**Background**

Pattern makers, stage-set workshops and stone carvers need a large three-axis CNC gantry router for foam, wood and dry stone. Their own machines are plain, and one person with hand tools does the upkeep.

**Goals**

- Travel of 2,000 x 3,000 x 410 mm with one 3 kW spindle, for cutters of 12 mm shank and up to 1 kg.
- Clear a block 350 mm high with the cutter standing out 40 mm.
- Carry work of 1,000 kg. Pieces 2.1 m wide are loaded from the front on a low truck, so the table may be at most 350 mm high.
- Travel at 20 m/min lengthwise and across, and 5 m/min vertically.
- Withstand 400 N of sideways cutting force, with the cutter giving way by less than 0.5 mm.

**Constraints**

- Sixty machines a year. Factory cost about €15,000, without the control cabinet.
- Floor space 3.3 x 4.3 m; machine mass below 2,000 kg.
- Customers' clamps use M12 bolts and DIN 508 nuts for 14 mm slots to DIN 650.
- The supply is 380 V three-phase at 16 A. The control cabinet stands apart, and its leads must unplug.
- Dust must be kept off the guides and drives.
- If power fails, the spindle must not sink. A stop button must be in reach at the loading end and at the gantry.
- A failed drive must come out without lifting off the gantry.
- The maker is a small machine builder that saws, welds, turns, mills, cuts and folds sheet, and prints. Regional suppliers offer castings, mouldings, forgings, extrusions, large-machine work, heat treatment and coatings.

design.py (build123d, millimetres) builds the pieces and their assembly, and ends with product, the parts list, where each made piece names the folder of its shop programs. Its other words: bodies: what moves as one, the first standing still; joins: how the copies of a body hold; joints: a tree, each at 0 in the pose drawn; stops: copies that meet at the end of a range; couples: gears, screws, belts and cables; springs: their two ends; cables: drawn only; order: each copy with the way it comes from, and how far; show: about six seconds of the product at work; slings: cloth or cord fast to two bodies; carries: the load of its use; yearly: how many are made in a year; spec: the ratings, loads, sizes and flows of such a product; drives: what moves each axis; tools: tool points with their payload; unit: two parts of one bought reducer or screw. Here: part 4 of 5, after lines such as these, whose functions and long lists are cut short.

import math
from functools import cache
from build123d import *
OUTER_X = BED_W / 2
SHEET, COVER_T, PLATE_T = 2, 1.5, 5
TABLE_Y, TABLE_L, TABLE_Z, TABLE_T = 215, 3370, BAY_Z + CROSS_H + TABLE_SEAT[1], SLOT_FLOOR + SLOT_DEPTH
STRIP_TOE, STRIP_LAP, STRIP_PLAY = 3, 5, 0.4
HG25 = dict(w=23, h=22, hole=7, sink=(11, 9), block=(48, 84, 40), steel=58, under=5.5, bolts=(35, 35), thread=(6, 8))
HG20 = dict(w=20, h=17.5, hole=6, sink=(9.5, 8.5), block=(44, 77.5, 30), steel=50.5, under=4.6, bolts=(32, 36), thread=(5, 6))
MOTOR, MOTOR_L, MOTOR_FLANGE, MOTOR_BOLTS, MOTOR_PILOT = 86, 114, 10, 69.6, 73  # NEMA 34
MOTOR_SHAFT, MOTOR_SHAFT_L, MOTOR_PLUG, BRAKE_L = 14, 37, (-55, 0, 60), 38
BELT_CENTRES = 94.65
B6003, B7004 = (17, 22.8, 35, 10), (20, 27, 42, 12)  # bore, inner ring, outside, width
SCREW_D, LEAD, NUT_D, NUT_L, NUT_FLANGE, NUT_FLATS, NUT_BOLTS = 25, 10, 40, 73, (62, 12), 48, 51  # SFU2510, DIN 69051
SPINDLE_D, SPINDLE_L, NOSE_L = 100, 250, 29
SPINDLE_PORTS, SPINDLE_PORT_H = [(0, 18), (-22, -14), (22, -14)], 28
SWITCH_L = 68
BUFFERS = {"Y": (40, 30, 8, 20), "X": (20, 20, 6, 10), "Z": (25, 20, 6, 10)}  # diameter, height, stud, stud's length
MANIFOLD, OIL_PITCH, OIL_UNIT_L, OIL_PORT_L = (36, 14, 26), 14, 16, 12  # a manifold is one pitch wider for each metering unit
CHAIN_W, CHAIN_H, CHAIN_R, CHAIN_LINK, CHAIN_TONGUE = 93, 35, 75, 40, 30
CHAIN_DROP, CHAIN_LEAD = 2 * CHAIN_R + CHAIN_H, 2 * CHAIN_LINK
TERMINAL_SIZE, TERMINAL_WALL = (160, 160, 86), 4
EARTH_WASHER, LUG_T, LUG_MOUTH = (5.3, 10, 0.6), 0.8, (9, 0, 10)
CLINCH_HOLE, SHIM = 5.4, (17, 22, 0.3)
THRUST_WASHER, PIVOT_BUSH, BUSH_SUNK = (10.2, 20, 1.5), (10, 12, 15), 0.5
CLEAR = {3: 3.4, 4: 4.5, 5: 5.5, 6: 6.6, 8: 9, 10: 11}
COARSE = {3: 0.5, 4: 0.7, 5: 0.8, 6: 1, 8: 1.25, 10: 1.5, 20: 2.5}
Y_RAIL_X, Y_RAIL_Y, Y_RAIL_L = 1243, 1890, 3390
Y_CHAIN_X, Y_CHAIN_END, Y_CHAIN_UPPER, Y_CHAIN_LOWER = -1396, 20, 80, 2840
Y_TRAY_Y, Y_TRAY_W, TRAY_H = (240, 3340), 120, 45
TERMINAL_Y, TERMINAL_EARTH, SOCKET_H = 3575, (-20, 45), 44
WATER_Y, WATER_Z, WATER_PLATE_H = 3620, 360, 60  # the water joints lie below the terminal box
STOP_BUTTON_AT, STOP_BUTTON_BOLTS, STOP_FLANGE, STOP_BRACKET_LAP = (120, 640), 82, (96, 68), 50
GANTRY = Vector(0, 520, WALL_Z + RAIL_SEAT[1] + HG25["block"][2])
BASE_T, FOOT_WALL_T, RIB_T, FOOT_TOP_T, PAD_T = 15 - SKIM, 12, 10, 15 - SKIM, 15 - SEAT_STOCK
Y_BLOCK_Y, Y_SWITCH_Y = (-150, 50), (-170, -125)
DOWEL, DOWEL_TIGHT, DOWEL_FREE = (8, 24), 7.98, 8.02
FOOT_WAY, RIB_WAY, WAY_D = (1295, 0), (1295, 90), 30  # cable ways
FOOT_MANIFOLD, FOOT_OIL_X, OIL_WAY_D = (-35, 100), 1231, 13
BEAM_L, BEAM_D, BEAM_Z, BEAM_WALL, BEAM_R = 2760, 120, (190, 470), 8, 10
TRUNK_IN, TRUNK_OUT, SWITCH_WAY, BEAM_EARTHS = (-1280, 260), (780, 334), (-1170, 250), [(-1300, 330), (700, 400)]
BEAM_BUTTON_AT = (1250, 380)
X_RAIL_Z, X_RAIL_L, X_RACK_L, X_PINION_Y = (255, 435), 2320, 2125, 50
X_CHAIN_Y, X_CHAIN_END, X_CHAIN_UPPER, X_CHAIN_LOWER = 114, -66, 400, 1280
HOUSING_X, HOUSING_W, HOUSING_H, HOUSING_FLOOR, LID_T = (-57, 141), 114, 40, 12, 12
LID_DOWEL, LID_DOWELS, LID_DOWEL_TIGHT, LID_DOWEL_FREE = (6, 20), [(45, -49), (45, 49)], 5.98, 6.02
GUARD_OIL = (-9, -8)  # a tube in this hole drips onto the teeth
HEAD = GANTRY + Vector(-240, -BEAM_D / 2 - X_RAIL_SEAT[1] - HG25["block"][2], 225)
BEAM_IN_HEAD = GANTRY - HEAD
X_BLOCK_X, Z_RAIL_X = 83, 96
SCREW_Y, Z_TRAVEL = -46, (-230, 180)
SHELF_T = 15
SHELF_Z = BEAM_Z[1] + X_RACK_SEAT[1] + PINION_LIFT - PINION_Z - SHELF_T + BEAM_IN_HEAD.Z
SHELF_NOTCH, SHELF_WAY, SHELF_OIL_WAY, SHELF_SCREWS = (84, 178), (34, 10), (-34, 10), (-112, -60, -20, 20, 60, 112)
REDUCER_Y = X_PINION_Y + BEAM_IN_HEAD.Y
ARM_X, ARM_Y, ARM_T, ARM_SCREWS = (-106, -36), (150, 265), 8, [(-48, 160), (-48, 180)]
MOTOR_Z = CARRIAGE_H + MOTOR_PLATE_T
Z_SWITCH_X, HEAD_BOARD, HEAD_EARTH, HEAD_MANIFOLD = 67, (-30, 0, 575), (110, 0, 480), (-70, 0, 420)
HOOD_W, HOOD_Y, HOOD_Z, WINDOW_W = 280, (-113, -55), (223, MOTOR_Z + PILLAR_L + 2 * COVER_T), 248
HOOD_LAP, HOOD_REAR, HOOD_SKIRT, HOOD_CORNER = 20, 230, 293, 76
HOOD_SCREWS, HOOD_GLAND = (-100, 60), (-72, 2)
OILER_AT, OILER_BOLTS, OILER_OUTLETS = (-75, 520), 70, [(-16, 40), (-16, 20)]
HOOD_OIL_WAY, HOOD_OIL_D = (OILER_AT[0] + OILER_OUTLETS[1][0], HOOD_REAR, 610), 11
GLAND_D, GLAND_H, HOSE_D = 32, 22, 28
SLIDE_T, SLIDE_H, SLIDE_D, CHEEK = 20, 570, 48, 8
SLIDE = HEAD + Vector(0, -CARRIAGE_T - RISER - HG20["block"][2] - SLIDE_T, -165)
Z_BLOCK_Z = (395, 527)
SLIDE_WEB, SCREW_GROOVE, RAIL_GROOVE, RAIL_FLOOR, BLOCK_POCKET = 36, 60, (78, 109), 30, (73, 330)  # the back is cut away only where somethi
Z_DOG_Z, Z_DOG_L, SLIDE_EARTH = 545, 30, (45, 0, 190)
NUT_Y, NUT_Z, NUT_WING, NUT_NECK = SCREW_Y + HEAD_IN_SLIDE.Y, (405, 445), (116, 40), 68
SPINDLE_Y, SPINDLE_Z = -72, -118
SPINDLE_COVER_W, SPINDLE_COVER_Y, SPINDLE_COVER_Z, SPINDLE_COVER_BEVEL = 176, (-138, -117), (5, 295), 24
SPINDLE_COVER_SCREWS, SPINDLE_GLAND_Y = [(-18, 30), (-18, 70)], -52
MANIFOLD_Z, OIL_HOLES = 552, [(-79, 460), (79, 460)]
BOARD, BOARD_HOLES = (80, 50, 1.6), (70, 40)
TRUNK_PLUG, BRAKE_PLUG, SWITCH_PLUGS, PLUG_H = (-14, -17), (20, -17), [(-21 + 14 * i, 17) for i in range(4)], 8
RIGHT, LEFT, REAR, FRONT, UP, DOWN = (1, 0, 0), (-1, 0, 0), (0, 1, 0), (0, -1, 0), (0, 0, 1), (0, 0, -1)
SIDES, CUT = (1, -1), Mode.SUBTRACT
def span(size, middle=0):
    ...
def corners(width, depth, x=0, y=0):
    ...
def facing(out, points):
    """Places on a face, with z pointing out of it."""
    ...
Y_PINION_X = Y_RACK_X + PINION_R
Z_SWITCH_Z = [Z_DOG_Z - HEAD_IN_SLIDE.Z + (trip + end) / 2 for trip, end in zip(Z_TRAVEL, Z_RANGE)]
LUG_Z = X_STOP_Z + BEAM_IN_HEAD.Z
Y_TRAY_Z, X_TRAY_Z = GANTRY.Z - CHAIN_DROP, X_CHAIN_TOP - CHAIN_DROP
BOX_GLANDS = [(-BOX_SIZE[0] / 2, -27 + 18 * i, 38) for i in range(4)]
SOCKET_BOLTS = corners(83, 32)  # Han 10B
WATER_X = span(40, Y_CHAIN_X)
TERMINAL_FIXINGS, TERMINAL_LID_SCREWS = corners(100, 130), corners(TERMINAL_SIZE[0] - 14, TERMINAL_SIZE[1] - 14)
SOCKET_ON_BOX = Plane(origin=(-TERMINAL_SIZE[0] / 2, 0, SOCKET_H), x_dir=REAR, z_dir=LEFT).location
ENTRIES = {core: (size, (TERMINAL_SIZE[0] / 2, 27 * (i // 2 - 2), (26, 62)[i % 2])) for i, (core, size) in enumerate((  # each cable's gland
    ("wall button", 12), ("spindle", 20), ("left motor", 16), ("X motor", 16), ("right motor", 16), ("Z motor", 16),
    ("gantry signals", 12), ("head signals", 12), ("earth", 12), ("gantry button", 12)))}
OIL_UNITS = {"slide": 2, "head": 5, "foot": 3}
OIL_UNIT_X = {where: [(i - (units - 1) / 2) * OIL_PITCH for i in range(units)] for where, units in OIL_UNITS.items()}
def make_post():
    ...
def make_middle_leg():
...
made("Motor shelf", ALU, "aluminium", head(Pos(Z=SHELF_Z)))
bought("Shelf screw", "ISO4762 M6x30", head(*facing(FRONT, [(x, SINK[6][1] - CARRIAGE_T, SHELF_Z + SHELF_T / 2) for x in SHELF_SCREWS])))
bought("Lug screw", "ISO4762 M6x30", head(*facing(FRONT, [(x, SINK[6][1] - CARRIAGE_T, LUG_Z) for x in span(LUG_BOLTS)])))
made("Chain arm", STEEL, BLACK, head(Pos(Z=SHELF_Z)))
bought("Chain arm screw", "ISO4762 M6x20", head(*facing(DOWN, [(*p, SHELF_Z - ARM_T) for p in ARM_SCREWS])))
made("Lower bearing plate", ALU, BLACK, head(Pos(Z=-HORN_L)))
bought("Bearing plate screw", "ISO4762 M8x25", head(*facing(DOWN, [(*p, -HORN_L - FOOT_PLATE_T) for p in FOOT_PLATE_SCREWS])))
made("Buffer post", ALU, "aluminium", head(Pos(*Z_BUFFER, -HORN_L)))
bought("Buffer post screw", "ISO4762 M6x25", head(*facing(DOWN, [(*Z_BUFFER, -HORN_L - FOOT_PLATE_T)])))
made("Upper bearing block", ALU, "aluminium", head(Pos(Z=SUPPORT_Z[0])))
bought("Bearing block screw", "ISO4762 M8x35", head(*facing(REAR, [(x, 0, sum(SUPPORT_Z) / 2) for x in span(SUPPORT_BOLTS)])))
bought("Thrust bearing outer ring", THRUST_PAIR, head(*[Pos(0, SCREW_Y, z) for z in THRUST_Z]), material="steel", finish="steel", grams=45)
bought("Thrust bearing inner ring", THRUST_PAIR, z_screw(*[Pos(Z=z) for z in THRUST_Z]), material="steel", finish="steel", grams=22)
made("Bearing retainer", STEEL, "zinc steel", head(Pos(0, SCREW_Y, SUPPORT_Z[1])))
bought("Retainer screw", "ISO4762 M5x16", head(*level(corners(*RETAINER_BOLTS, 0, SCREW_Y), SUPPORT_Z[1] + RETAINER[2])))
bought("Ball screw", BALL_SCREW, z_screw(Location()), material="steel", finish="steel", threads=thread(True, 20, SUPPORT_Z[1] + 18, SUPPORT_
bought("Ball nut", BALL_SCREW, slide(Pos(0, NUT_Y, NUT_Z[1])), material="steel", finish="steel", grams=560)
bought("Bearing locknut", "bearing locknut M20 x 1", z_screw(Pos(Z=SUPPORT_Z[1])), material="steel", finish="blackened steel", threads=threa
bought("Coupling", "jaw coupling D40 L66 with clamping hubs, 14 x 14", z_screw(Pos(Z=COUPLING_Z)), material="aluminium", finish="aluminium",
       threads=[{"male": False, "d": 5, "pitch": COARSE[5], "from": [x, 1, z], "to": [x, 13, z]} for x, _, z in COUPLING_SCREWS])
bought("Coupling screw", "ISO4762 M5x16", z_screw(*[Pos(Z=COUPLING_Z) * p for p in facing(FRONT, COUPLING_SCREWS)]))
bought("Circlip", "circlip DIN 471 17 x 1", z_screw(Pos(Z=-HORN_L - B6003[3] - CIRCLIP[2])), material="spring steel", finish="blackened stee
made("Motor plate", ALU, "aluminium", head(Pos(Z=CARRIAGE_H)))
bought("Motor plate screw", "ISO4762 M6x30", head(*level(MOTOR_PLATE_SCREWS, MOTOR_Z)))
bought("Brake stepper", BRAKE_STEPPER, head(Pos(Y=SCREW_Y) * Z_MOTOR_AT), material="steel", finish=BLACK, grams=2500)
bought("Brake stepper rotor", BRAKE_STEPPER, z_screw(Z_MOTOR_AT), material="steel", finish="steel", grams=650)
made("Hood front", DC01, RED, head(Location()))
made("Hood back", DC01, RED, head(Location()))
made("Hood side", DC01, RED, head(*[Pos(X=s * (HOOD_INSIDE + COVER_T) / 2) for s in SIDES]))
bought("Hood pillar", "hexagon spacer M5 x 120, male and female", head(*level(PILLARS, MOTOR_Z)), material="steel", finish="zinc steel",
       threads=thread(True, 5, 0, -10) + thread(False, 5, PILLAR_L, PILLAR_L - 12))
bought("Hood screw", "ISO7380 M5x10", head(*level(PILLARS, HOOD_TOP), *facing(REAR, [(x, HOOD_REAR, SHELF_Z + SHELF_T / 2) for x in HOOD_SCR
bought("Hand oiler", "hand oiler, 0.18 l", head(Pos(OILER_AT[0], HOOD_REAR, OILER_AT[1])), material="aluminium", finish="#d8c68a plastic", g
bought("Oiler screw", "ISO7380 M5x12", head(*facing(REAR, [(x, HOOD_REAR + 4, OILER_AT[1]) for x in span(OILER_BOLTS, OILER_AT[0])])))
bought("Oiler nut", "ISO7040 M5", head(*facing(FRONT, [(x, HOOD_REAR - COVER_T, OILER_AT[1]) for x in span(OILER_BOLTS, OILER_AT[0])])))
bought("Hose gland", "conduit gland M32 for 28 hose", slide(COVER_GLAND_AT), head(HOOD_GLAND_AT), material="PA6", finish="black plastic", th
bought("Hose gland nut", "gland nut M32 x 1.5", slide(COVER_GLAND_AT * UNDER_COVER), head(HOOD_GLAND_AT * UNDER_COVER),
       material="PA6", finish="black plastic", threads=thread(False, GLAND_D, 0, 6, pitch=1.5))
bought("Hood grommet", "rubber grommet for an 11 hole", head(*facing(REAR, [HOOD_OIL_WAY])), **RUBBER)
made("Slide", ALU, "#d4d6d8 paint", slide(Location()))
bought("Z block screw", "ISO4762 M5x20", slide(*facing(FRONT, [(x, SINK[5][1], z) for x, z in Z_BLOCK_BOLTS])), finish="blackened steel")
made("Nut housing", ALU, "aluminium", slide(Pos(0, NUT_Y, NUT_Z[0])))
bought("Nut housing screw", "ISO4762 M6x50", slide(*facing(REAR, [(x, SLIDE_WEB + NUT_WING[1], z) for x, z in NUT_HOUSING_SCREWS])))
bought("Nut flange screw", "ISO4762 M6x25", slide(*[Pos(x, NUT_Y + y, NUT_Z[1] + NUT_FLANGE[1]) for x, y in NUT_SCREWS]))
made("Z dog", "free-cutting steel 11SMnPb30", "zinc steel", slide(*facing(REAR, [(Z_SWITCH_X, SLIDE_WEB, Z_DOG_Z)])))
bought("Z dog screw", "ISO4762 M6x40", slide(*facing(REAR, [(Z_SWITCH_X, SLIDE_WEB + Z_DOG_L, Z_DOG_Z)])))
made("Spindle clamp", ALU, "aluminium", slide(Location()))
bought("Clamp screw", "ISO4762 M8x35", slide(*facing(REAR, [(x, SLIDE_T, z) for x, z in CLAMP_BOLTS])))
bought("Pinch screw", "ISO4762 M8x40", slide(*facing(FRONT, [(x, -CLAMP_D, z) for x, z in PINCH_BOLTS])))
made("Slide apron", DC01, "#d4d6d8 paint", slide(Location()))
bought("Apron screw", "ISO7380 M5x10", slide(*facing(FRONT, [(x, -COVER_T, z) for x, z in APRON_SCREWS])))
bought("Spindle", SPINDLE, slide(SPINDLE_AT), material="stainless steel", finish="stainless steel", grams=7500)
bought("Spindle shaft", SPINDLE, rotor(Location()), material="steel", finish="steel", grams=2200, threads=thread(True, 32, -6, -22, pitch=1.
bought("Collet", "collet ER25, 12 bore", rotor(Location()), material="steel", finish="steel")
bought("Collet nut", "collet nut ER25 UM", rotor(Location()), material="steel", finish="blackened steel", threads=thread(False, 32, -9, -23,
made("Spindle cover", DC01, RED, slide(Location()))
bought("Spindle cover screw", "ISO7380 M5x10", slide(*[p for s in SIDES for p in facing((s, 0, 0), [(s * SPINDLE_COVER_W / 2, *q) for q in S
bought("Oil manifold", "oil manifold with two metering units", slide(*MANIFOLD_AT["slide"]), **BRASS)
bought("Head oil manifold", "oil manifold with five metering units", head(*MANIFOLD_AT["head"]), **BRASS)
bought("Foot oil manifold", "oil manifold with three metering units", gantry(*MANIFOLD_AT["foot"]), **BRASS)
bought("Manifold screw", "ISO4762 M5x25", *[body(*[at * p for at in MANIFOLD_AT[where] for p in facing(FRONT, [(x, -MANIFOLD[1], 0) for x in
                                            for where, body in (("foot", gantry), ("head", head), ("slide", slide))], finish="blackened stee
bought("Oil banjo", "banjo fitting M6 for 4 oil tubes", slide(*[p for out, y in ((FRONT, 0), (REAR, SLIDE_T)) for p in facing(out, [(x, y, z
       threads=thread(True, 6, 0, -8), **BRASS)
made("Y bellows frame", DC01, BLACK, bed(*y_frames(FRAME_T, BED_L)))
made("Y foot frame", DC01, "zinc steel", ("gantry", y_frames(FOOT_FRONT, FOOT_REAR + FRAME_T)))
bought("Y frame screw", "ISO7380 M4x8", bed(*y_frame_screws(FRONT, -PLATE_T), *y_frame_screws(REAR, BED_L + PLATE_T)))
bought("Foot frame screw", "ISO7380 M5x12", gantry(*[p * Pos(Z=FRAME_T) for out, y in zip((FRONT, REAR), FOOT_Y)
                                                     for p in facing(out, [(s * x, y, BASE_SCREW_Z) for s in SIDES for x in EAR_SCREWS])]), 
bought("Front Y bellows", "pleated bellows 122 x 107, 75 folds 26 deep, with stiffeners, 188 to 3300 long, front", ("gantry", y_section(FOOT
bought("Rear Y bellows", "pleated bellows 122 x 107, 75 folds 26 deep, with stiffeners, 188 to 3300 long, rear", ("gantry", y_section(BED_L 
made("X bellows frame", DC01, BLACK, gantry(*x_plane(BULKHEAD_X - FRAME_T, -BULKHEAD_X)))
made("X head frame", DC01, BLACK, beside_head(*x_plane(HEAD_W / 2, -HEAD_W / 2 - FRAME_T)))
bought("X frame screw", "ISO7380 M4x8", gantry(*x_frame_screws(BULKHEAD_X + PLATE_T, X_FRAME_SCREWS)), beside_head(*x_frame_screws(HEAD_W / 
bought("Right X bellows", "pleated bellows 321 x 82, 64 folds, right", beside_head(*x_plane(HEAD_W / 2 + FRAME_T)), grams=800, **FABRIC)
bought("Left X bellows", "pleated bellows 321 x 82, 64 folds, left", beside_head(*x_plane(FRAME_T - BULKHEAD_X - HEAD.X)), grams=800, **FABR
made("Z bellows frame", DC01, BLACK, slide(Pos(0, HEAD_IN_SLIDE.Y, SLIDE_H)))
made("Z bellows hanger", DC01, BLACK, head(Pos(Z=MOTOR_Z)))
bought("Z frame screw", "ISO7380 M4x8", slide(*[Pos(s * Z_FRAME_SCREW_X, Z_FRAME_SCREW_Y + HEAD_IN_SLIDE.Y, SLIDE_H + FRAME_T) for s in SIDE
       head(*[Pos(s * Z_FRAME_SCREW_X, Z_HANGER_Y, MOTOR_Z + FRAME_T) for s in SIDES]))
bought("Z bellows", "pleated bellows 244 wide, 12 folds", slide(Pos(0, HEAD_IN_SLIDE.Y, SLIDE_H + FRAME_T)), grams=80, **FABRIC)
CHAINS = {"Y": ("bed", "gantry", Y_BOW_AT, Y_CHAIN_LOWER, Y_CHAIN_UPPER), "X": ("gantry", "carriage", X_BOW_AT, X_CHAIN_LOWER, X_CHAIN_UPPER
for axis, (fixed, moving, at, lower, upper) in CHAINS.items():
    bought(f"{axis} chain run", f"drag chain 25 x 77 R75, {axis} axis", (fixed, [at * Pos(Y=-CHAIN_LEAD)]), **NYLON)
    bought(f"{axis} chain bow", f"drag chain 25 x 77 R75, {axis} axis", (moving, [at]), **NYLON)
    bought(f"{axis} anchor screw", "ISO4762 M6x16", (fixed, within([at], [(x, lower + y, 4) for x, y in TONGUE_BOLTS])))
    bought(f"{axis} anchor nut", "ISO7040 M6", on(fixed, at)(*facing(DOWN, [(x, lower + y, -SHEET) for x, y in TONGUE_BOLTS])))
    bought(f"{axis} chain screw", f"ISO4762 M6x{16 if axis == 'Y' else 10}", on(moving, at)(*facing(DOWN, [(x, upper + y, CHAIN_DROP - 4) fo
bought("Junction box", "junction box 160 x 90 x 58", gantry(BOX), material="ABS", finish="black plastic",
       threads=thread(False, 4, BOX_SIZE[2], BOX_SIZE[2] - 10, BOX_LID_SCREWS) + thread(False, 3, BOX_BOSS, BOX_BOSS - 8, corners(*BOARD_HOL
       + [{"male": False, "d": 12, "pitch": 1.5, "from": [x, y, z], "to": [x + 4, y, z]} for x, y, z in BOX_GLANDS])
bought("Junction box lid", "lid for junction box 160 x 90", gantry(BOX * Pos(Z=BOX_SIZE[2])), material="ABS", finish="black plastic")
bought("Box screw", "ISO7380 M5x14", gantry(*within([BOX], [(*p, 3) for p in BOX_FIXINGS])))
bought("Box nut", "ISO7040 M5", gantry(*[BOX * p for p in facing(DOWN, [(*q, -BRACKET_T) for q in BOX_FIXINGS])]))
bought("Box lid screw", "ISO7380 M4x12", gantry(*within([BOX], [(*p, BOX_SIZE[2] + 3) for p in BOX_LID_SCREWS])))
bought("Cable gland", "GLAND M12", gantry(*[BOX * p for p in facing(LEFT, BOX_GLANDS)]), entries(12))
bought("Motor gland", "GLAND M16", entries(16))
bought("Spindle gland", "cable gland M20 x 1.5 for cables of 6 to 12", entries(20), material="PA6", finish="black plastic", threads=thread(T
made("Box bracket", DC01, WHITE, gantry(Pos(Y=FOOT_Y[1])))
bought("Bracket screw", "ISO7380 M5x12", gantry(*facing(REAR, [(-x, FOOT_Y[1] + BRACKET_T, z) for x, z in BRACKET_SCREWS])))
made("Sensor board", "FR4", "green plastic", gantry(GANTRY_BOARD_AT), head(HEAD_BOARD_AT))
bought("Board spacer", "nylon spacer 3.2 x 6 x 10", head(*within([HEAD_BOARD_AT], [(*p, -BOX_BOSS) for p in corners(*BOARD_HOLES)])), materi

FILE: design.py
bought("Box board screw", "ISO4762 M3x8", gantry(*within([GANTRY_BOARD_AT], [(*p, BOARD[2]) for p in corners(*BOARD_HOLES)])))
bought("Head board screw", "ISO4762 M3x20", head(*within([HEAD_BOARD_AT], [(*p, BOARD[2]) for p in corners(*BOARD_HOLES)])))
bought("Terminal box", "die-cast enclosure 160 x 160 x 90, IP65", bed(TERMINAL_AT), material="aluminium", finish="grey paint",
       threads=thread(False, 5, TERMINAL_SIZE[2], TERMINAL_SIZE[2] - 12, TERMINAL_LID_SCREWS)
       + [{"male": False, "d": d, "pitch": 1.5, "from": [x, y, z], "to": [x - TERMINAL_WALL, y, z]} for d, (x, y, z) in ENTRIES.values()]
       + [{"male": False, "d": 4, "pitch": COARSE[4], "from": list((SOCKET_ON_BOX * Pos(*p, 0)).position), "to": list((SOCKET_ON_BOX * Pos(*p, -TERMINAL_WALL)).position)} for p in SOCKET_BOLTS])
bought("Terminal box screw", "ISO7380 M5x10", bed(*within([TERMINAL_AT], [(*p, TERMINAL_WALL) for p in TERMINAL_FIXINGS])))
bought("Terminal box lid", "lid for die-cast enclosure 160 x 160", bed(TERMINAL_AT * Pos(Z=TERMINAL_SIZE[2])), material="aluminium", finish="grey paint")
bought("Terminal lid screw", "ISO7380 M5x14", bed(*within([TERMINAL_AT], [(*p, TERMINAL_SIZE[2] + TERMINAL_WALL) for p in TERMINAL_LID_SCREWS])))
bought("Machine socket", "heavy-duty connector Han 10B with modules of 4, 17 and 25 pins, 400 V 10 A", bed(SOCKET_AT), material="aluminium", finish="grey paint", grams=220)
bought("Socket screw", "ISO4762 M4x10", bed(*within([SOCKET_AT], [(*p, 4) for p in SOCKET_BOLTS])))
bought("Water coupling", "bulkhead coupling M12 x 1 for 8 tube", bed(*facing(REAR, [(x, WATER_Y + PLATE_T, WATER_Z) for x in WATER_X])),
       material="brass", finish="brass", threads=thread(True, 12, 0, -14, pitch=1))
bought("Water coupling nut", "ISO4035 M12x1", bed(*facing(FRONT, [(x, WATER_Y, WATER_Z) for x in WATER_X])))
for name, sold_as, z, more in (("Earth lock washer", "serrated lock washer DIN 6798 A 5.3", 0, dict(material="spring steel", finish="zinc steel")),  # on bare metal
                               ("Earth lug", "crimp ring lug M5, angled, 4 to 6 mm2", EARTH_WASHER[2], dict(material="copper", finish="copper")),
                               ("Earth screw", "ISO7380 M5x10", EARTH_WASHER[2] + LUG_T, {})):
    stacked = lambda out, *points: within(facing(out, points), [(0, 0, z)])
    bought(name, sold_as, bed(TERMINAL_AT * Pos(*TERMINAL_EARTH, TERMINAL_WALL + z)), gantry(*stacked(REAR, *[(p[0], BEAM_D / 2, p[1]) for p in BEAM_EARTHS])),
           head(*stacked(REAR, HEAD_EARTH)), slide(*stacked(FRONT, SLIDE_EARTH)), **more)
bought("Stop station", "emergency stop button in its box, 2 NC, 24 V 3 A", bed(WALL_BUTTON), gantry(BEAM_BUTTON), material="PC", finish="yellow plastic", grams=190)
bought("Stop station screw", "ISO7380 M5x10", *[body(*within([at], [(x, 0, 3) for x in span(STOP_BUTTON_BOLTS)])) for body, at in ((bed, WALL_BUTTON), (gantry, BEAM_BUTTON))])


# ================================================================ cables and tubes
def way(body, datum, points, radius, offset=(0, 0, 0)):
    """A route of straight runs and bends. offset is the cable's place in its bundle, and is carried round each bend."""
    points, offset, out = [(datum * Pos(p)).position for p in points], Vector(offset), []
    runs = [(b - a).normalized() for a, b in zip(points, points[1:])]
    mark = lambda p, along: out.append([body, [round(v, 2) for v in p + offset], [round(v, 3) for v in along]])
    mark(points[0], runs[0])
    for corner, a, b in zip(points[1:], runs, runs[1:]):
        angle = a.get_angle(b)
        if angle > 1:
            reach = radius * math.tan(math.radians(angle / 2))
            mark(corner - a * reach, a)
            offset = offset.rotate(Axis((0, 0, 0), a.cross(b)), angle)
            mark(corner + b * reach, b)
    mark(points[-1], runs[-1])
    return out


def cable(d, finish, *stretches):
    return {"d": d, "finish": finish, "through": [point for stretch in stretches for point in stretch]}


CORES = {"spindle": 11, "water in": 8, "X motor": 7, "water out": 8, "Z motor": 7, "head signals": 6, "earth": 4, "oil": 4,
         "right motor": 7, "left motor": 7, "gantry signals": 6, "gantry button": 5}
in_bed, in_gantry, in_head, in_slide = (lambda *route, body=body, datum=datum: way(body, Pos(datum), *route)
                                        for body, datum in (("bed", Vector()), ("gantry", GANTRY), ("carriage", HEAD), ("slide", SLIDE)))


def bundled(core, across):
    """A core's place in the round bundle: the spindle cable in the middle, the others round it."""
    i, sizes = list(CORES).index(core), list(CORES.values())
    angle = 2 * math.pi * (sum(sizes[1:i]) + sizes[i] / 2) / sum(sizes[1:])
    return (Vector(across) * math.cos(angle) + Vector(UP) * math.sin(angle)) * (11.5 if i else 0)


def through_chain(axis, core):
    """The cores lie in two layers."""
    fixed, moving, at, lower, upper = CHAINS[axis]
    column, layer = divmod(list(CORES).index(core), 2)
    x, radius = 12 * column - 30, CHAIN_R + (4, -6)[layer]
    low, high = span(2 * radius, CHAIN_DROP / 2)
    bow = way(moving, at, [(x, 1, low), (x, -radius, low), (x, -radius, high), (x, upper + CHAIN_TONGUE, high)], radius)
    return way(fixed, at, [(x, lower + CHAIN_TONGUE, low), (x, lower - 10, low)], 0) + [bow[1], bow[2], bow[4], bow[5]]


BEHIND_FOOT = [(Y_CHAIN_X, 110, -20), (Y_CHAIN_X, 165, -20)]
INTO_BEAM = [*BEHIND_FOOT, (Y_CHAIN_X, 165, TRUNK_IN[1]), (TRUNK_IN[0], 165, TRUNK_IN[1])]
OUT_OF_BEAM = [(TRUNK_IN[0], 0, TRUNK_IN[1]), (500, 0, TRUNK_IN[1]), (660, 0, TRUNK_OUT[1]), (TRUNK_OUT[0], 0, TRUNK_OUT[1]),
               (TRUNK_OUT[0], X_CHAIN_Y, TRUNK_OUT[1]), (TRUNK_OUT[0] - 70, X_CHAIN_Y, TRUNK_OUT[1])]
RISE = (105, 205)  # where the bundle comes up through the shelf


def from_socket(core):
    """From the socket's terminals across the box and out through the core's gland."""
    x, y, z = ENTRIES[core][1]
    terminal = Vector(20 - x, y / 2, (z + SOCKET_H) / 2)
    return way("bed", TERMINAL_AT, [terminal, terminal + Vector(10, 0, 0)], 0) + way("bed", TERMINAL_AT, [(x - 15, y, z), (x + 32, y, z)], 0)


def to_gantry(core, route):
    """From the terminal box or the water couplings through the Y chain, and on along a route."""
    start = from_socket(core) if core in ENTRIES else in_bed([(WATER_X[core == "water out"], WATER_Y - y, WATER_Z) for y in (9, 110)], 0)
    return start + through_chain("Y", core) + in_gantry(route, 45, bundled(core, RIGHT))


def up_to_shelf(core):
    low = SHELF_Z - ARM_T - 20
    return through_chain("X", core) + in_head([(55, RISE[1], low), (*RISE, low), (*RISE, low + 70)], 36, bundled(core, REAR) * 0.9)


def to_head(core):
    return to_gantry(core, INTO_BEAM + OUT_OF_BEAM) + up_to_shelf(core)


HOOD_WAY = [(*HOOD_GLAND, HOOD_TOP - 20), (*HOOD_GLAND, 690), (HOOD_GLAND[0], 90, 640), (*RISE, 570)]
HOSE_LOOP = [  # held in a gland at each end; the free loop takes the whole Z stroke
    *[("carriage", HEAD + Vector(p), along) for p, along in (
        ((*HOOD_GLAND, HOOD_TOP + 5), UP), ((*HOOD_GLAND, HOOD_TOP + GLAND_H), UP),
        ((-146, 4, 836), (-1, 0, 0.1)), ((-273, -17, 794), (-0.7, -0.25, -0.65)), ((-358, -83, 622), (-0.15, -0.4, -0.9)))],
    *[("slide", SLIDE + Vector(p), along) for p, along in (
        ((-306, -82, 558), (0.55, -0.35, -0.75)), ((-190, -114, 463), (0.9, 0, -0.4)), ((-53, -76, 413), (0.75, 0.3, -0.55)),
        ((0, SPINDLE_GLAND_Y, SPINDLE_COVER_Z[1] + GLAND_H), DOWN), ((0, SPINDLE_GLAND_Y, SPINDLE_COVER_Z[1] + 5), DOWN))]]


def under_hood(route, offset):
    """Up to the hood's gland, along a route that is listed from the gland down."""
    return [[body, p, [-v for v in along]] for body, p, along in reversed(in_head(route, 45, offset))]


def through_hose(offset):
    out, offset, before = [], Vector(offset), Vector(UP)
    for body, p, along in HOSE_LOOP:
        along = Vector(along).normalized()
        if before.get_angle(along) > 1:
            offset = offset.rotate(Axis((0, 0, 0), before.cross(along)), before.get_angle(along))
        out.append([body, list(p + offset), list(along)])
        before = along
    return out


def to_spindle(core, finish, offset, port):
    end = SLIDE + Vector(port[0], SPINDLE_Y + port[1], SPINDLE_Z + SPINDLE_L + SPINDLE_PORT_H)
    return cable(CORES[core], finish, to_head(core), under_hood([*HOOD_WAY, (*RISE, 420)], offset), through_hose(offset), [["slide", list(end), DOWN]])


def plug(board, at, above=0):
    return tuple((board * Pos(*at, BOARD[2] + PLUG_H + above)).position)


def into_box(i, at):
    gland = (BOX * Pos(BOX_GLANDS[i])).position
    x, y, z = plug(GANTRY_BOARD_AT, at)
    return [gland + Vector(-48, 0, 0), gland + Vector(20, 0, 0), (x, y, gland.Z), (x, y, z)]


def y_switch_lead(i):
    x, y, _ = Y_SWITCHES[i]
    rib_x, z, box = math.copysign(RIB_WAY[0] + (5 if i == 2 else 0), x), SWITCH_WAY[1] + 5 * (i - 1), into_box(i + 1, SWITCH_PLUGS[2 - i])
    return cable(4, "grey rubber", in_gantry([
        (x, y, Y_SWITCH_Z + SWITCH_L), (x, y, 45), (rib_x, y, RIB_WAY[1]), (rib_x, -7, RIB_WAY[1]), (rib_x, -7, z - 34), (SWITCH_WAY[0] + math.copysign(45, x), -30, z - 34),
        (SWITCH_WAY[0], 22, z), (SWITCH_WAY[0], box[0].Y, z), (box[0].X, box[0].Y, 200), *box], 12))


def head_switch_lead(i, route):
    return cable(4, "grey rubber", in_head([*route, plug(HEAD_BOARD_AT, SWITCH_PLUGS[i], 30), plug(HEAD_BOARD_AT, SWITCH_PLUGS[i])], 12))


def y_motor_lead(side):
    x, z = side * (Y_PINION_X + BELT_CENTRES + MOTOR_PLUG[0]), BASE_T + HOUSING_H + LID_T + MOTOR_PLUG[2]
    return [(side * FOOT_WAY[0], 0, z), (x, 0, z)]

def earth_leads():
    """Socket to bed, bed to beam, beam to carriage, carriage to slide."""
    def lug(i, body, leaving):
        at = PLACES["Earth lug"][i] * Pos(LUG_MOUTH)
        return [[body, list(at.position), list(at.z_axis.direction * (1 if leaving else -1))]]
    entry, x, place = from_socket("earth"), BEAM_EARTHS[1][0], (8.5, 3, 0)
    body, (u, v, w), _ = through_hose(place)[-1]
    return [cable(CORES["earth"], "#9acd32 rubber", route) for route in (
        entry[:2] + lug(0, "bed", False),
        lug(0, "bed", True) + entry[2:] + through_chain("Y", "earth") + in_gantry([*BEHIND_FOOT, (Y_CHAIN_X, 165, 200)], 45, bundled("earth", RIGHT)) + lug(1, "gantry", False),
        lug(2, "gantry", True) + in_gantry([(x, 100, TRUNK_OUT[1] + 30), (x, 100, TRUNK_OUT[1]), (x - 40, 100, TRUNK_OUT[1])], 20) + up_to_shelf("earth") + lug(3, "carriage", False),
        lug(3, "carriage", True) + under_hood([*HOOD_WAY, (HEAD_EARTH[0], 90, HEAD_EARTH[2] + 15)], place) + through_hose(place)
        + [[body, [u, v, w - 30], DOWN]] + lug(4, "slide", False))]


def stop_leads():
    x, (y, z), (u, w) = -OUTER_X - 10, STOP_BUTTON_AT, BEAM_BUTTON_AT
    floor, below, behind = Y_TRAY_Z + 3, STOP_FLANGE[1] / 2, BEAM_D / 2 + 30
    return [cable(CORES["gantry button"], "yellow rubber", route) for route in (
        from_socket("wall button") + in_bed([(x, Y_TRAY_Y[1] + 20, floor), (x, Y_TRAY_Y[0] - 10, floor), (x - 20, y, floor), (x - 20, y, z - below)], 40),
        to_gantry("gantry button", INTO_BEAM + OUT_OF_BEAM)[:-2] + in_gantry([(TRUNK_OUT[0] + 45, behind, w - 60), (u, behind, w - 60), (u, behind, w - below)], 20))]


def oil_ports(where, n=0):
    """A manifold's metering units and its top ports, each as its mouth and a point straight out of it."""
    mouth = lambda x, z: [(MANIFOLD_AT[where][n] * Pos(x, -MANIFOLD[1] / 2, z + math.copysign(out, z))).position for out in (0, 18)]
    return [mouth(x, -MANIFOLD[2] / 2 - OIL_UNIT_L) for x in OIL_UNIT_X[where]], [mouth(s * OIL_PITCH, MANIFOLD[2] / 2 + OIL_PORT_L) for s in SIDES]


def through_hole(at, i, count, *heights):
    """The place of one of several tubes that go down through a hole together."""
    reach, angle = 0.55 * CORES["oil"] / math.sin(math.pi / count), 2 * math.pi * i / count
    return [(at[0] + reach * math.cos(angle), at[1] + reach * math.sin(angle), z) for z in heights]


def oil_mains():
    """From the hand oiler round the hood, with a hanging loop, to the slide; through the hood to the head's manifold, and on through the X chain to one foot and the other."""
    (x, outer), (_, inner) = ((OILER_AT[0] + u, HOOD_REAR + v) for u, v in OILER_OUTLETS)
    top, side, way_x = OILER_AT[1] + 27, -HOOD_W / 2 - 4, FOOT_WAY[0] - 8
    (feed, onward), right, left = oil_ports("head")[1], oil_ports("foot", 0)[1], oil_ports("foot", 1)[1]
    inlet = -MANIFOLD[0] / 2 - OIL_UNITS["slide"] * OIL_PITCH / 2 - OIL_PORT_L
    return [cable(CORES["oil"], "black plastic", route) for route in (
        in_head([(x, outer, top), (x, outer, 620), (side, outer, 640), (side, 60, 745), (side, -96, 755), (side, -94, 702), (side, -116, 690), (side, -120, 655), (side, -80, 620),
                 (side - 3, -58, 650), (side - 5, -88, 685), (side - 5, -134, 645), (side, -105, 590), (side, -50, 560), (side, -50, 235), (side, -85, 235), (side, -85, 350)], 12)
        + in_slide([(x, -MANIFOLD[1] / 2, MANIFOLD_Z) for x in (side + 6, inlet)], 0),
        in_head([(x, inner, top), (x, inner, HOOD_OIL_WAY[2]), (x, 180, HOOD_OIL_WAY[2]), *feed[::-1]], 12),
        in_gantry([*right[0], (way_x + 3, 7, right[0][1].Z), (way_x + 3, 7, TRUNK_OUT[1]), (TRUNK_OUT[0] + 50, 7, TRUNK_OUT[1])], 12)
        + in_gantry(INTO_BEAM + OUT_OF_BEAM, 45, bundled("oil", RIGHT))[-4:] + up_to_shelf("oil")
        + in_head([(RISE[0] - 18, RISE[1], 400), (RISE[0] - 18, RISE[1], 500), onward[1] + Vector(0, 0, 35), onward[0]], 12),
        in_gantry([*right[1], (way_x, 0, right[1][1].Z), (way_x, 0, 215), (-way_x, 0, 215), (-way_x, 0, left[0][1].Z), *left[0][::-1]], 12))]


def oil_branches():
    """To every guide block, the three pinions and the ball nut."""
    routes, half = [], HG25["block"][1] / 2
    for n, s in enumerate(SIDES):
        drip_x, ends = s * (Y_PINION_X + GUARD_OIL[0]), (Y_BLOCK_Y[0] + half, Y_BLOCK_Y[1] - half)
        front, rear = ([(s * Y_RAIL_X, y + t * lead, -9) for lead in (15, 0)] for y, t in zip(ends, SIDES))
        drip = [(s * 1262, -55, -4), (drip_x, -62, -4), (drip_x, -40, GUARD_OIL[1]), (drip_x, -24, GUARD_OIL[1])]
        for i, (unit, end) in enumerate(zip(oil_ports("foot", n)[0][::s], (front, drip, rear))):
            routes.append(in_gantry([*unit, *[(s * x, y, z) for x, y, z in through_hole((FOOT_OIL_X, FOOT_MANIFOLD[0]), i - 1, 3, BASE_T + 10, -9)], *end], 12))
    *units, drip = oil_ports("head")[0][::-1]
    (low, high), drip_y, drip_z = (z + BEAM_IN_HEAD.Z for z in X_RAIL_Z), REDUCER_Y + GUARD_OIL[0], SHELF_Z + GUARD_OIL[1]
    for i, (unit, (s, z)) in enumerate(zip(units, ((-1, high), (-1, low), (1, low), (1, high)))):
        past_lug = [(s * 8, 8, high + 25), (s * 8, 8, LUG_Z + 60), (s * 42, 3.5, LUG_Z + 25), (s * 42, 3.5, LUG_Z - 25)] * (z == low)
        routes.append(in_head([*unit, *through_hole(SHELF_OIL_WAY, i + 2, 4, SHELF_Z + SHELF_T + 12, SHELF_Z - 12), *past_lug,
                               (s * 20, 8, z + 22), (s * 20, 8, z), (s * (X_BLOCK_X - half), 8, z)], 12))
    routes.append(in_head([*drip, (70, 18, drip[1].Z), (92, 184, drip[1].Z), (92, 184, drip_z), (92, drip_y, drip_z), (24, drip_y, drip_z)], 12))
    for unit, (x, z), s in zip(oil_ports("slide")[0], OIL_HOLES, (-1, 1)):
        routes.append(in_slide([*unit, (x - s * 20, -4, z), (x - s * 5, -4, z)], 12))
        routes += [in_slide([(x, SLIDE_T + 4, z - t * 5), (x, SLIDE_T + 4, middle + t * HG20["block"][1] / 2)], 0) for middle, t in zip(Z_BLOCK_Z, SIDES)]
    (x, z), flange = OIL_HOLES[0], NUT_Z[1] + NUT_FLANGE[1] / 2
    routes.append(in_slide([(x, SLIDE_T + 11, z), (x, SLIDE_WEB + 6, z), (-50, NUT_Y, flange), (-NUT_FLANGE[0] / 2, NUT_Y, flange)], 12))
    return [cable(CORES["oil"], "#d9d4bf plastic", route) for route in routes]


def cables():
    x_plug = (0, REDUCER_Y - BELT_CENTRES - MOTOR_PLUG[0], SHELF_Z + SHELF_T + HOUSING_H + LID_T + MOTOR_PLUG[2])
    z_plug, brake_z = (0, SCREW_Y - MOTOR_PLUG[0], MOTOR_Z + MOTOR_PLUG[2]), MOTOR_Z + MOTOR_L - BRAKE_L / 2
    trunk, brake, box = plug(HEAD_BOARD_AT, TRUNK_PLUG), plug(HEAD_BOARD_AT, BRAKE_PLUG), into_box(0, TRUNK_PLUG)
    return [
        cable(HOSE_D, "#2b2b2d plastic", through_hose((0, 0, 0))),
        to_spindle("spindle", "orange rubber", (0, 5, 0), SPINDLE_PORTS[0]),
        to_spindle("water in", "blue plastic", (-4.2, -4.5, 0), SPINDLE_PORTS[1]),
        to_spindle("water out", "blue plastic", (4.2, -4.5, 0), SPINDLE_PORTS[2]),
        cable(CORES["right motor"], "black rubber", to_gantry("right motor", [*INTO_BEAM, OUT_OF_BEAM[0], (480, 0, TRUNK_IN[1])]),
              in_gantry([(900, 0, TRUNK_IN[1]), (FOOT_WAY[0], 0, TRUNK_IN[1]), *y_motor_lead(1)], 25)),
        cable(CORES["left motor"], "black rubber", to_gantry("left motor", [*INTO_BEAM, (TRUNK_IN[0], 45, TRUNK_IN[1])]),
              in_gantry([(-FOOT_WAY[0], 0, BEAM_Z[0] + 15), *y_motor_lead(-1)], 25)),
        cable(CORES["X motor"], "black rubber", to_head("X motor"), in_head([(RISE[0] - 10, RISE[1], 370), (RISE[0] - 10, RISE[1], x_plug[2]), (0, RISE[1], x_plug[2]), x_plug], 25)),
        cable(CORES["Z motor"], "black rubber", to_head("Z motor"), in_head([(RISE[0] + 16, RISE[1], 420), (RISE[0] + 16, RISE[1], 520), (RISE[0], 90, z_plug[2]), (0, 90, z_plug[2]), z_plug], 25)),
        cable(CORES["head signals"], "grey rubber", to_head("head signals"), in_head([(RISE[0], RISE[1] - 18, 420), (RISE[0], RISE[1] - 18, 470), (trunk[0], 85, trunk[2]), trunk], 20)),
        cable(CORES["gantry signals"], "grey rubber", to_gantry("gantry signals", [*BEHIND_FOOT, (Y_CHAIN_X, 165, 60)]), in_gantry([box[0] + Vector(-60, 0, 0), *box[1:]], 18)),
        *earth_leads(),
        *[y_switch_lead(i) for i in range(3)],
        *[head_switch_lead(i, [(*p, X_SWITCH_Z + SWITCH_L), (*p, 490)]) for i, p in zip((2, 0), X_SWITCHES)],
        head_switch_lead(1, [(Z_SWITCH_X, Z_SWITCH_Y + SWITCH_L, Z_SWITCH_Z[0]), (Z_SWITCH_X, 45, Z_SWITCH_Z[0]), (30, 45, Z_SWITCH_Z[0]), (*SHELF_WAY, Z_SWITCH_Z[0] + 15), (*SHELF_WAY, 490)]),
        head_switch_lead(3, [(Z_SWITCH_X, Z_SWITCH_Y + SWITCH_L, Z_SWITCH_Z[1]), (Z_SWITCH_X, 48, Z_SWITCH_Z[1])]),
        cable(4, "grey rubber", in_head([brake, (brake[0], 45, brake[2]), (brake[0], 45, brake_z), (0, SCREW_Y + MOTOR / 2 - 3, brake_z)], 12)),
        *stop_leads(), *oil_mains(), *oil_branches()]


# ================================================================ joins
def every(name):
    return [f"{name}-{i + 1}" for i in range(len(PLACES[name]))]


def share(name, i, shares):
    names = every(name)
    return names[i * len(names) // shares:(i + 1) * len(names) // shares]


def between(first, second, how):
    return [[a, b, how] for a in first for b in second]


BELLOWS = [  # each with the two frames that it is bonded to, and their bodies
    *[(name, f"Y bellows frame-{i + 1}", f"Y foot frame-{i + 1}", "bed", "gantry") for i, name in enumerate(every("Front Y bellows") + every("Rear Y bellows"))],
    *[(name, f"X bellows frame-{i + 1}", f"X head frame-{i + 1}", "gantry", "carriage") for i, name in enumerate(["Right X bellows-1", "Left X bellows-1"])],
    ("Z bellows-1", "Z bellows hanger-1", "Z bellows frame-1", "carriage", "slide")]


def joins():
    out = [[a, b, "weld"] for x, y in (("Post", "Post sole"), ("Middle leg", "Leg sole"), ("End beam", "Middle leg"), ("Liner", "Liner lip"), ("Cross member", "Table seat"))
           for a, b in zip(every(x), every(y))]
    out += between(["Spine-1"], every("End beam") + every("Cross member") + every("Middle leg")[2:], "weld")
    out += between(["Rear sheet-1"], ["End beam-2", *every("Liner")], "weld")
    out += between(["Left wall beam-1"], [*every("Y chain tray"), "Button bracket-1", "Switch dog-3"], "weld")
    out += [["Cross member-1", "Deck strip-1", "weld"], ["Post-8", "Water plate-1", "weld"]]
    out += between(["Beam-1"], [c for n in ("Beam pad", "Beam diaphragm", "Bellows bulkhead", "X rail seat", "X rack seat", "X stop") for c in every(n)] + every("Switch dog")[3:], "weld")
    out += between(["Hood back-1", "Hood front-1"], every("Hood side"), "weld")
    for i, side in enumerate(("Right", "Left")):
        own = lambda name: share(name, i, 2)
        posts = own("Post")
        out += [[posts[0], "End beam-1", "weld"], [posts[3], "End beam-2", "weld"]]
        for bay, (beam, panel) in enumerate(zip(own("Side beam"), own("Side panel")[::SIDES[i]])):
            out += between([beam], [*posts[bay:bay + 2], panel, *share("Cross member", bay, 3)], "weld")
        out += between([f"{side} wall beam-1"], [c for n in ("Post", "Side panel", "Wall end", "Liner", "Y rail seat", "Y rack seat", "Stop pad") for c in own(n)] + [f"Switch dog-{i + 1}"], "weld")
        out += between([f"{side} foot base-1"] + own("Foot top"), own("Foot wall") + own("Foot rib"), "weld") + between(own("Cover stay"), own("Foot wall"), "weld")
        out += between([f"{side} foot cover-1"], own("Foot cover side"), "weld") + between([f"{side} foot base-1"], own("Foot striker"), "weld") + between(own("Liner nut"), own("Liner"), "press")
    out += between(every("Beam dowel"), ["Foot top-1"], "press") + between(every("Tray nut"), every("Bellows tray"), "press")
    for i, housing in enumerate(every("Reducer housing")):
        out += between(share("Pivot bush", i, 3) + share("Lid dowel", i, 3), [housing], "press")
    seats = [c for pair_of in zip(every("Reducer housing"), every("Reducer lid")) for c in pair_of]
    out += [[a, b, "press"] for a, b in zip(every("Bearing outer ring"), seats)]
    out += [[name, frame, "glue"] for name, *frames, _, _ in BELLOWS for frame in frames]
    return out + between(["Coupling-1"], ["Ball screw-1", "Brake stepper rotor-1"], "clamp") + [["Spindle clamp-1", "Spindle-1", "clamp"]]


# ================================================================ order of assembly
def named(what):
    return [c for item in what for c in (item if isinstance(item, list) else every(item) if item in PLACES else [item])]


def put(way, *what, travel=300):
    return [{"put": named(what), "from": list(way), "travel": travel}]


def moved(path, *what):
    return [{"put": named(what), "path": [list(p) for p in path]}]


def group(name, *steps):
    return [{"group": name, "steps": sum(steps, [])}]


def along_z(*what, travel=70):
    """Screws and the like, each along its own axis."""
    steps = {}
    for copy in named(what):
        name, _, number = copy.rpartition("-")
        steps.setdefault(tuple(round(v, 6) + 0 for v in PLACES[name][int(number) - 1].z_axis.direction), []).append(copy)
    return [step for way, names in steps.items() for step in put(way, names, travel=travel)]


def outward(*names, sign=1, travel=300):
    return [step for i, s in enumerate(SIDES) for step in put((sign * s, 0, 0), *[share(n, i, 2) for n in names], travel=travel)]


def rail_steps(axis, way, shift):
    """The blocks are run aside for the screws that lie under them."""
    hidden = [copy for copy, place in zip(every(f"{axis} rail screw"), PLACES[f"{axis} rail screw"])
              if any((place.position - runner.position).length < 52 for runner in PLACES[f"{axis} block"])]
    free = [copy for copy in every(f"{axis} rail screw") if copy not in hidden]
    return (put(way, f"{axis} rail", f"{axis} block") + put(way, free, travel=100)
            + [put(way, hidden, travel=100)[0] | {"aside": {runner: shift for runner in every(f"{axis} block")}}])


def bearing(n):
    return [f"Bearing outer ring-{n}", f"Bearing inner ring-{n}"]


def reducer_steps(i):
    name, (_, at, side) = list(REDUCERS.items())[i]
    own, motor_way, spring_way = lambda n: share(n, i, 3), at.x_axis.direction, at.y_axis.direction * side
    up, pinion = Vector(UP), (every("Y pinion") + every("X pinion"))[i]
    away = motor_way * 300 if side > 0 else up * 400  # the Y drives go in and out from the side, under the beam
    return (group(f"{name} motor", put(UP, own("Stepper"), own("Stepper rotor")), put(DOWN, own("Small pulley")), along_z(own("Pulley set screw")))
            + group(f"{name} lid", put(UP, own("Reducer lid")), put(DOWN, bearing(2 * i + 2)), put(UP, f"@{name} motor"),
                    along_z(own("Motor nut")), along_z(share("Motor screw", i, 4), travel=140))
            + group(f"{name} reducer", put(UP, own("Reducer housing")), along_z(own("Pivot bush"), own("Lid dowel")), put(UP, bearing(2 * i + 1)), put(DOWN, own("Pinion shaft")),
                    put(motor_way, own("Key")[0]), moved([motor_way * 10, up * 100], own("Key")[1]), put(UP, own("Large pulley")), put(UP, own("Belt"), own("Bearing shim")),
                    put(UP, f"@{name} lid"), along_z(own("Lid screw")), put(DOWN, pinion), along_z(own("Shaft washer")), along_z(own("Shaft screw")))
            + moved([motor_way * side * 4, up * 51, away], f"@{name} reducer") + moved([up * 5, away], own("Pivot washer")) + moved([up * 56, away], own("Pivot screw"))
            + put(spring_way, own("Mesh spring")) + put(spring_way, own("Spring block")) + along_z(own("Spring block screw"), own("Preload screw")))


def bellows_steps(lot, tuck=0):
    """Each comes with its two frames bonded on, and is screwed from outside; those on the walls are tucked in under the liner's lip."""
    steps = []
    for name, *frames, _, _ in lot:
        fixed, moving = (PLACES[frame.rpartition("-")[0]][int(frame[-1]) - 1].position for frame in frames)
        out = (fixed - moving).normalized()
        steps += group(f"{name} framed", put(UP, name), put(out, frames[0]), put(-out, frames[1]))
        steps += moved([(math.copysign(tuck, fixed.X), 0, 2 * tuck), (0, 0, 400)], f"@{name} framed") if tuck else put(UP, f"@{name} framed", travel=400)
    return steps


def order():
    steps = (put(UP, "Post sole") + put(UP, "Post") + put(UP, "End beam", travel=400) + put(UP, "Side beam", travel=400) + put(UP, "Spine") + put(DOWN, "Middle leg") + put(DOWN, "Leg sole")
             + put(UP, "Cross member") + put(UP, "Table seat", "Deck strip") + put(UP, "Right wall beam", "Left wall beam") + outward("Side panel")
             + put(UP, "Y rail seat") + put(UP, "Y rack seat", "Stop pad", every("Switch dog")[:3]) + put(UP, "Wall end")
             + [step for i, s in enumerate(SIDES) for step in group(f"liner {i + 1}", put(UP, share("Liner", i, 2)), along_z(share("Liner nut", i, 2))) + put((-s, 0, 0), f"@liner {i + 1}")]
             + put(UP, "Liner lip") + put(UP, "Rear sheet", travel=500)
             + put(LEFT, "Y chain tray-1") + put(LEFT, "Y chain tray-2") + put(LEFT, "Water plate", "Button bracket")
             + rail_steps("Y", UP, [0, 320, 0]) + put(UP, "Y rack") + along_z("Y rack screw") + put(UP, "Y stop") + along_z("Y stop screw") + along_z("Y buffer", travel=25)
             + put(UP, "Y chain run", "Y chain bow") + along_z("Y anchor screw") + along_z("Y anchor nut"))
    for i, side in enumerate(("Right", "Left")):
        own, switches = lambda n: share(n, i, 2), slice(i, 1 + 2 * i)
        steps += group(f"{side} foot", put(UP, f"{side} foot base"), *[put(UP, own(n)) for n in ("Foot wall", "Foot rib", "Foot top", "Cover stay", "Foot striker")],
                       put((SIDES[i], 0, 0), own("Foot oil manifold")), along_z(share("Manifold screw", i, 4)),
                       along_z(own("Rib grommet"), own("Foot grommet")), put(DOWN, own("Y pinion guard")), along_z(own("Y guard screw")),
                       along_z(every("Limit switch")[switches]), along_z(every("Switch nut")[switches]))
        steps += put(UP, f"@{side} foot") + along_z(own("Y block screw"), travel=220)
    steps += (group("beam", put(UP, "Beam"), put(DOWN, "Beam pad"), outward("Beam diaphragm"), put(FRONT, "X rail seat", "X stop", "Bellows bulkhead"), put(UP, "X rack seat", every("Switch dog")[3:]))
              + put(UP, "@beam") + along_z("Beam dowel", travel=350) + along_z("Beam screw", travel=350) + along_z("Beam grommet"))
    for i, side in enumerate(("Right", "Left")):
        out = (SIDES[i], 0, 0)
        steps += reducer_steps(i) + group(f"{side} cover", put(UP, f"{side} foot cover"), put(out, share("Foot cover side", i, 2))) + put(out, f"@{side} cover")
    steps += (along_z("Foot cover screw", "Slope screw", "Y chain screw", travel=30)
              + bellows_steps(BELLOWS[:4], tuck=3) + along_z("Y frame screw", "Foot frame screw", travel=30)
              + rail_steps("X", FRONT, [280, 0, 0]) + put(UP, "X rack") + along_z("X rack screw")
              + put(REAR, "X chain tray") + along_z("Chain tray screw", travel=30)
              + group("tray", put(UP, "Bellows tray"), along_z("Tray nut")) + moved([(0, 0, -1), (0, -300, 0)], "@tray") + along_z("Bellows tray screw")
              + put(UP, "X chain run", "X chain bow") + along_z("X anchor screw") + along_z("X anchor nut")
              + group("carriage", put(UP, "Carriage plate"), put(REAR, "Stop lug", "Motor shelf"), along_z("Lug screw", "Shelf screw", "X buffer", travel=100), put(DOWN, "Chain arm"), along_z("Chain arm screw"),
                      along_z(every("Limit switch")[3:]), along_z(every("Switch nut")[3:]), along_z("Board spacer"), along_z("Sensor board-2"), along_z("Head board screw"),
                      put(REAR, "Head oil manifold"), along_z(share("Manifold screw", 2, 4)),
                      put(DOWN, "Lower bearing plate"), along_z("Bearing plate screw"), put(UP, "Buffer post"), along_z("Buffer post screw", "Z buffer-1"))
              + moved([(0, 0, 10), (0, -60, 0), (0, 0, 400)], "@carriage") + along_z("X block screw", travel=100) + along_z("X chain screw") + reducer_steps(2)
              + put(REAR, "X pinion guard") + along_z("X guard screw", travel=50)
              + rail_steps("Z", FRONT, [0, 0, 215])
              + group("screw", put(UP, "Nut housing"), put(UP, "Ball screw", "Ball nut", travel=400), along_z("Nut flange screw"),
                      put(DOWN, bearing(7)), put(DOWN, "Circlip", travel=20))
              + group("slide", put(UP, "Slide"), put(REAR, "@screw"), along_z("Nut housing screw", "Z dog", "Oil banjo"), along_z("Z dog screw"), put(FRONT, "Spindle clamp"), along_z("Clamp screw"), put(FRONT, "Slide apron"), along_z("Apron screw"),
                      put(UP, "Z bellows frame"), along_z(share("Z frame screw", 0, 2)))
              + moved([(0, 0, 16), (0, -300, 0)], "@slide") + along_z("Z block screw")
              + group("fixed end", put(UP, "Upper bearing block"), *[put(UP, f"Thrust bearing outer ring-{n}", f"Thrust bearing inner ring-{n}") for n in (1, 2)],
                      put(UP, "Bearing retainer"), along_z("Retainer screw", "Z buffer-2"))
              + put(UP, "@fixed end") + along_z("Bearing block screw") + put(UP, "Bearing locknut") + put(UP, "Coupling")
              + put(UP, "Motor plate") + along_z("Motor plate screw", "Hood pillar") + put(UP, "Z bellows hanger") + along_z(share("Z frame screw", 1, 2))
              + put(UP, "Brake stepper", "Brake stepper rotor") + along_z(share("Motor screw", 3, 4), "Coupling screw", travel=140)
              + group("terminal box", put(UP, "Terminal box"), along_z("Machine socket", every("Cable gland")[4:], "Motor gland", "Spindle gland"), along_z("Socket screw"))
              + put(LEFT, "@terminal box") + along_z("Terminal box screw", travel=100)
              + put(UP, "Spindle", "Spindle shaft") + along_z("Pinch screw") + [step for n in ("Earth lock washer", "Earth lug", "Earth screw") for step in along_z(n, travel=100)]
              + put(DOWN, "Collet", travel=60) + put(DOWN, "Collet nut", travel=60)
              + group("spindle cover", put(UP, "Spindle cover"), along_z("Hose gland-1"), along_z("Hose gland nut-1")) + put(FRONT, "@spindle cover") + along_z("Spindle cover screw")
              + put(FRONT, "Oil manifold") + along_z(share("Manifold screw", 3, 4)) + put(FRONT, "Z bellows")
              + bellows_steps(BELLOWS[4:6]) + along_z("X frame screw", travel=30)
              + put(REAR, "Box bracket") + along_z("Bracket screw")
              + group("box", put(UP, "Junction box"), along_z(every("Cable gland")[:4]), along_z("Sensor board-1"), along_z("Box board screw"))
              + put(REAR, "@box") + along_z("Box screw") + along_z("Box nut", travel=15) + put(REAR, "Junction box lid") + along_z("Box lid screw")
              + along_z("Terminal box lid", "Water coupling", "Stop station") + along_z("Terminal lid screw", "Water coupling nut", "Stop station screw")
              + group("hood", put(UP, "Hood back"), outward("Hood side"), put(FRONT, "Hood front"), along_z("Hose gland-2", "Hood grommet"), along_z("Hose gland nut-2"),
                      put(REAR, "Hand oiler"), along_z("Oiler screw"), along_z("Oiler nut"))
              + put(UP, "@hood", travel=600) + along_z("Hood screw")
              + put(RIGHT, "Right beam cap") + put(LEFT, "Left beam cap") + along_z("Beam cap screw", "Cap front screw")
              + put(FRONT, "Right post cap-1", "Left post cap-1") + put(REAR, "Right post cap-2", "Left post cap-2") + along_z("Post cap screw", "Inner cap screw"))
    for table_piece in named(["Left table strip", "Table strip", "Right table strip"]):
        steps += moved([(STRIP_LAP + 3, 0, 0), (0, 0, 100), (0, -TABLE_Y - TABLE_L - 50, 0)], table_piece)
    return steps + along_z("Table screw")


if __name__ == "__main__":
    assembly = Compound(children=[
        *copies(make_post_sole(), "Post sole"),  # Post sole
        *copies(make_post(), "Post"),  # Post
        *copies(make_leg_sole(), "Leg sole"),  # Leg sole
        *copies(make_middle_leg(), "Middle leg"),  # Middle leg
        *copies(make_end_beam(), "End beam"),  # End beam
        *copies(make_side_beam(), "Side beam"),  # Side beam
        *copies(make_spine(), "Spine"),  # Spine
        *copies(make_cross_member(), "Cross member"),  # Cross member
        *copies(make_table_seat(), "Table seat"),  # Table seat
        *copies(make_deck_strip(), "Deck strip"),  # Deck strip
        *copies(make_right_wall_beam(), "Right wall beam"),  # Right wall beam
        *copies(make_left_wall_beam(), "Left wall beam"),  # Left wall beam
        *copies(make_side_panel(), "Side panel"),  # Side panel
        *copies(make_wall_end(), "Wall end"),  # Wall end
        *copies(make_liner(), "Liner"),  # Liner
        *copies(make_liner_nut(), "Liner nut"),  # Liner nut
        *copies(make_liner_lip(), "Liner lip"),  # Liner lip
        *copies(make_rear_sheet(), "Rear sheet"),  # Rear sheet
        *copies(make_y_chain_tray(), "Y chain tray"),  # Y chain tray
        *copies(make_water_plate(), "Water plate"),  # Water plate
        *copies(make_button_bracket(), "Button bracket"),  # Button bracket
        *copies(make_right_post_cap(), "Right post cap"),  # Right post cap
        *copies(make_left_post_cap(), "Left post cap"),  # Left post cap
        *screws("Post cap screw"),  # Post cap screw
        *screws("Inner cap screw"),  # Inner cap screw
        *copies(make_right_table_strip(), "Right table strip"),  # Right table strip
        *copies(make_table_strip(), "Table strip"),  # Table strip
        *copies(make_left_table_strip(), "Left table strip"),  # Left table strip
        *screws("Table screw"),  # Table screw
        *copies(make_y_rail_seat(), "Y rail seat"),  # Y rail seat
        *copies(make_y_rail(), "Y rail"),  # Y rail
        *copies(make_y_block(), "Y block"),  # Y block
        *screws("Y rail screw"),  # Y rail screw
        *copies(make_y_rack_seat(), "Y rack seat"),  # Y rack seat
        *copies(make_y_rack(), "Y rack"),  # Y rack
        *screws("Y rack screw"),  # Y rack screw
        *copies(make_x_rail_seat(), "X rail seat"),  # X rail seat
        *copies(make_x_rail(), "X rail"),  # X rail
        *copies(make_x_block(), "X block"),  # X block
        *screws("X rail screw"),  # X rail screw
        *copies(make_x_rack_seat(), "X rack seat"),  # X rack seat
        *copies(make_x_rack(), "X rack"),  # X rack
        *screws("X rack screw"),  # X rack screw
        *copies(make_z_rail(), "Z rail"),  # Z rail
        *copies(make_z_block(), "Z block"),  # Z block
        *screws("Z rail screw"),  # Z rail screw
        *copies(make_y_stop(), "Y stop"),  # Y stop
        *copies(make_stop_pad(), "Stop pad"),  # Stop pad
        *screws("Y stop screw"),  # Y stop screw
        *copies(make_x_stop(), "X stop"),  # X stop
        *copies(make_switch_dog(), "Switch dog"),  # Switch dog
        *copies(buffer(*BUFFERS["Y"]), "Y buffer"),  # Y buffer
        *copies(buffer(*BUFFERS["X"]), "X buffer"),  # X buffer
        *copies(buffer(*BUFFERS["Z"]), "Z buffer"),  # Z buffer
        *copies(make_limit_switch(), "Limit switch"),  # Limit switch
        *copies(nut(12, 18, 6), "Switch nut"),  # Switch nut
        *copies(make_right_foot_base(), "Right foot base"),  # Right foot base
        *copies(make_left_foot_base(), "Left foot base"),  # Left foot base
        *copies(make_foot_wall(), "Foot wall"),  # Foot wall
        *copies(make_foot_rib(), "Foot rib"),  # Foot rib
        *copies(make_foot_top(), "Foot top"),  # Foot top
        *copies(make_cover_stay(), "Cover stay"),  # Cover stay
        *copies(make_foot_striker(), "Foot striker"),  # Foot striker
        *screws("Y block screw"),  # Y block screw
        *copies(make_right_foot_cover(), "Right foot cover"),  # Right foot cover
        *copies(make_left_foot_cover(), "Left foot cover"),  # Left foot cover
        *copies(make_foot_cover_side(), "Foot cover side"),  # Foot cover side
        *screws("Foot cover screw"),  # Foot cover screw
        *screws("Slope screw"),  # Slope screw
        *copies(make_beam(), "Beam"),  # Beam
        *copies(make_beam_pad(), "Beam pad"),  # Beam pad
        *copies(make_beam_diaphragm(), "Beam diaphragm"),  # Beam diaphragm
        *copies(make_bellows_bulkhead(), "Bellows bulkhead"),  # Bellows bulkhead
        *screws("Beam screw"),  # Beam screw
        *copies(dowel(*DOWEL), "Beam dowel"),  # Beam dowel
        *copies(make_right_beam_cap(), "Right beam cap"),  # Right beam cap
        *copies(make_left_beam_cap(), "Left beam cap"),  # Left beam cap
        *screws("Beam cap screw"),  # Beam cap screw
        *copies(make_bellows_tray(), "Bellows tray"),  # Bellows tray
        *copies(make_liner_nut(), "Tray nut"),  # Tray nut
        *screws("Cap front screw"),  # Cap front screw
        *screws("Bellows tray screw"),  # Bellows tray screw
        *copies(make_x_chain_tray(), "X chain tray"),  # X chain tray
        *screws("Chain tray screw"),  # Chain tray screw
        *copies(make_beam_grommet(), "Beam grommet"),  # Beam grommet
        *copies(make_rib_grommet(), "Rib grommet"),  # Rib grommet
        *copies(make_foot_grommet(), "Foot grommet"),  # Foot grommet
        *copies(make_reducer_housing(), "Reducer housing"),  # Reducer housing
        *copies(make_reducer_lid(), "Reducer lid"),  # Reducer lid
        *copies(dowel(*LID_DOWEL), "Lid dowel"),  # Lid dowel
        *screws("Lid screw"),  # Lid screw
        *copies(make_pinion_shaft(), "Pinion shaft"),  # Pinion shaft
        *copies(outer_ring(B6003), "Bearing outer ring"),  # Bearing outer ring
        *copies(inner_ring(B6003), "Bearing inner ring"),  # Bearing inner ring
        *copies(make_key(), "Key"),  # Key
        *copies(make_y_pinion(), "Y pinion"),  # Y pinion
        *copies(make_x_pinion(), "X pinion"),  # X pinion
        *copies(ring(CLEAR[6], 22, 2), "Shaft washer"),  # Shaft washer
        *screws("Shaft screw"),  # Shaft screw
        *copies(make_large_pulley(), "Large pulley"),  # Large pulley
        *copies(ring(*SHIM), "Bearing shim"),  # Bearing shim
        *copies(make_small_pulley(), "Small pulley"),  # Small pulley
        *screws("Pulley set screw"),  # Pulley set screw
        *copies(make_belt(), "Belt"),  # Belt
        *copies(make_stepper(), "Stepper"),  # Stepper
        *copies(make_stepper_rotor(), "Stepper rotor"),  # Stepper rotor
        *screws("Motor screw"),  # Motor screw
        *copies(nut(6, 10, 5.2), "Motor nut"),  # Motor nut
        *copies(ring(*PIVOT_BUSH), "Pivot bush"),  # Pivot bush
        *copies(ring(*THRUST_WASHER), "Pivot washer"),  # Pivot washer
        *copies(make_pivot_screw(), "Pivot screw"),  # Pivot screw
        *copies(make_mesh_spring(), "Mesh spring"),  # Mesh spring
        *copies(make_spring_block(), "Spring block"),  # Spring block
        *screws("Spring block screw"),  # Spring block screw
        *screws("Preload screw"),  # Preload screw
        *copies(make_y_pinion_guard(), "Y pinion guard"),  # Y pinion guard
        *screws("Y guard screw"),  # Y guard screw
        *copies(make_x_pinion_guard(), "X pinion guard"),  # X pinion guard
        *screws("X guard screw"),  # X guard screw
        *copies(make_carriage_plate(), "Carriage plate"),  # Carriage plate
        *screws("X block screw"),  # X block screw
        *copies(make_stop_lug(), "Stop lug"),  # Stop lug
        *copies(make_motor_shelf(), "Motor shelf"),  # Motor shelf
        *screws("Shelf screw"),  # Shelf screw
        *screws("Lug screw"),  # Lug screw
        *copies(make_chain_arm(), "Chain arm"),  # Chain arm
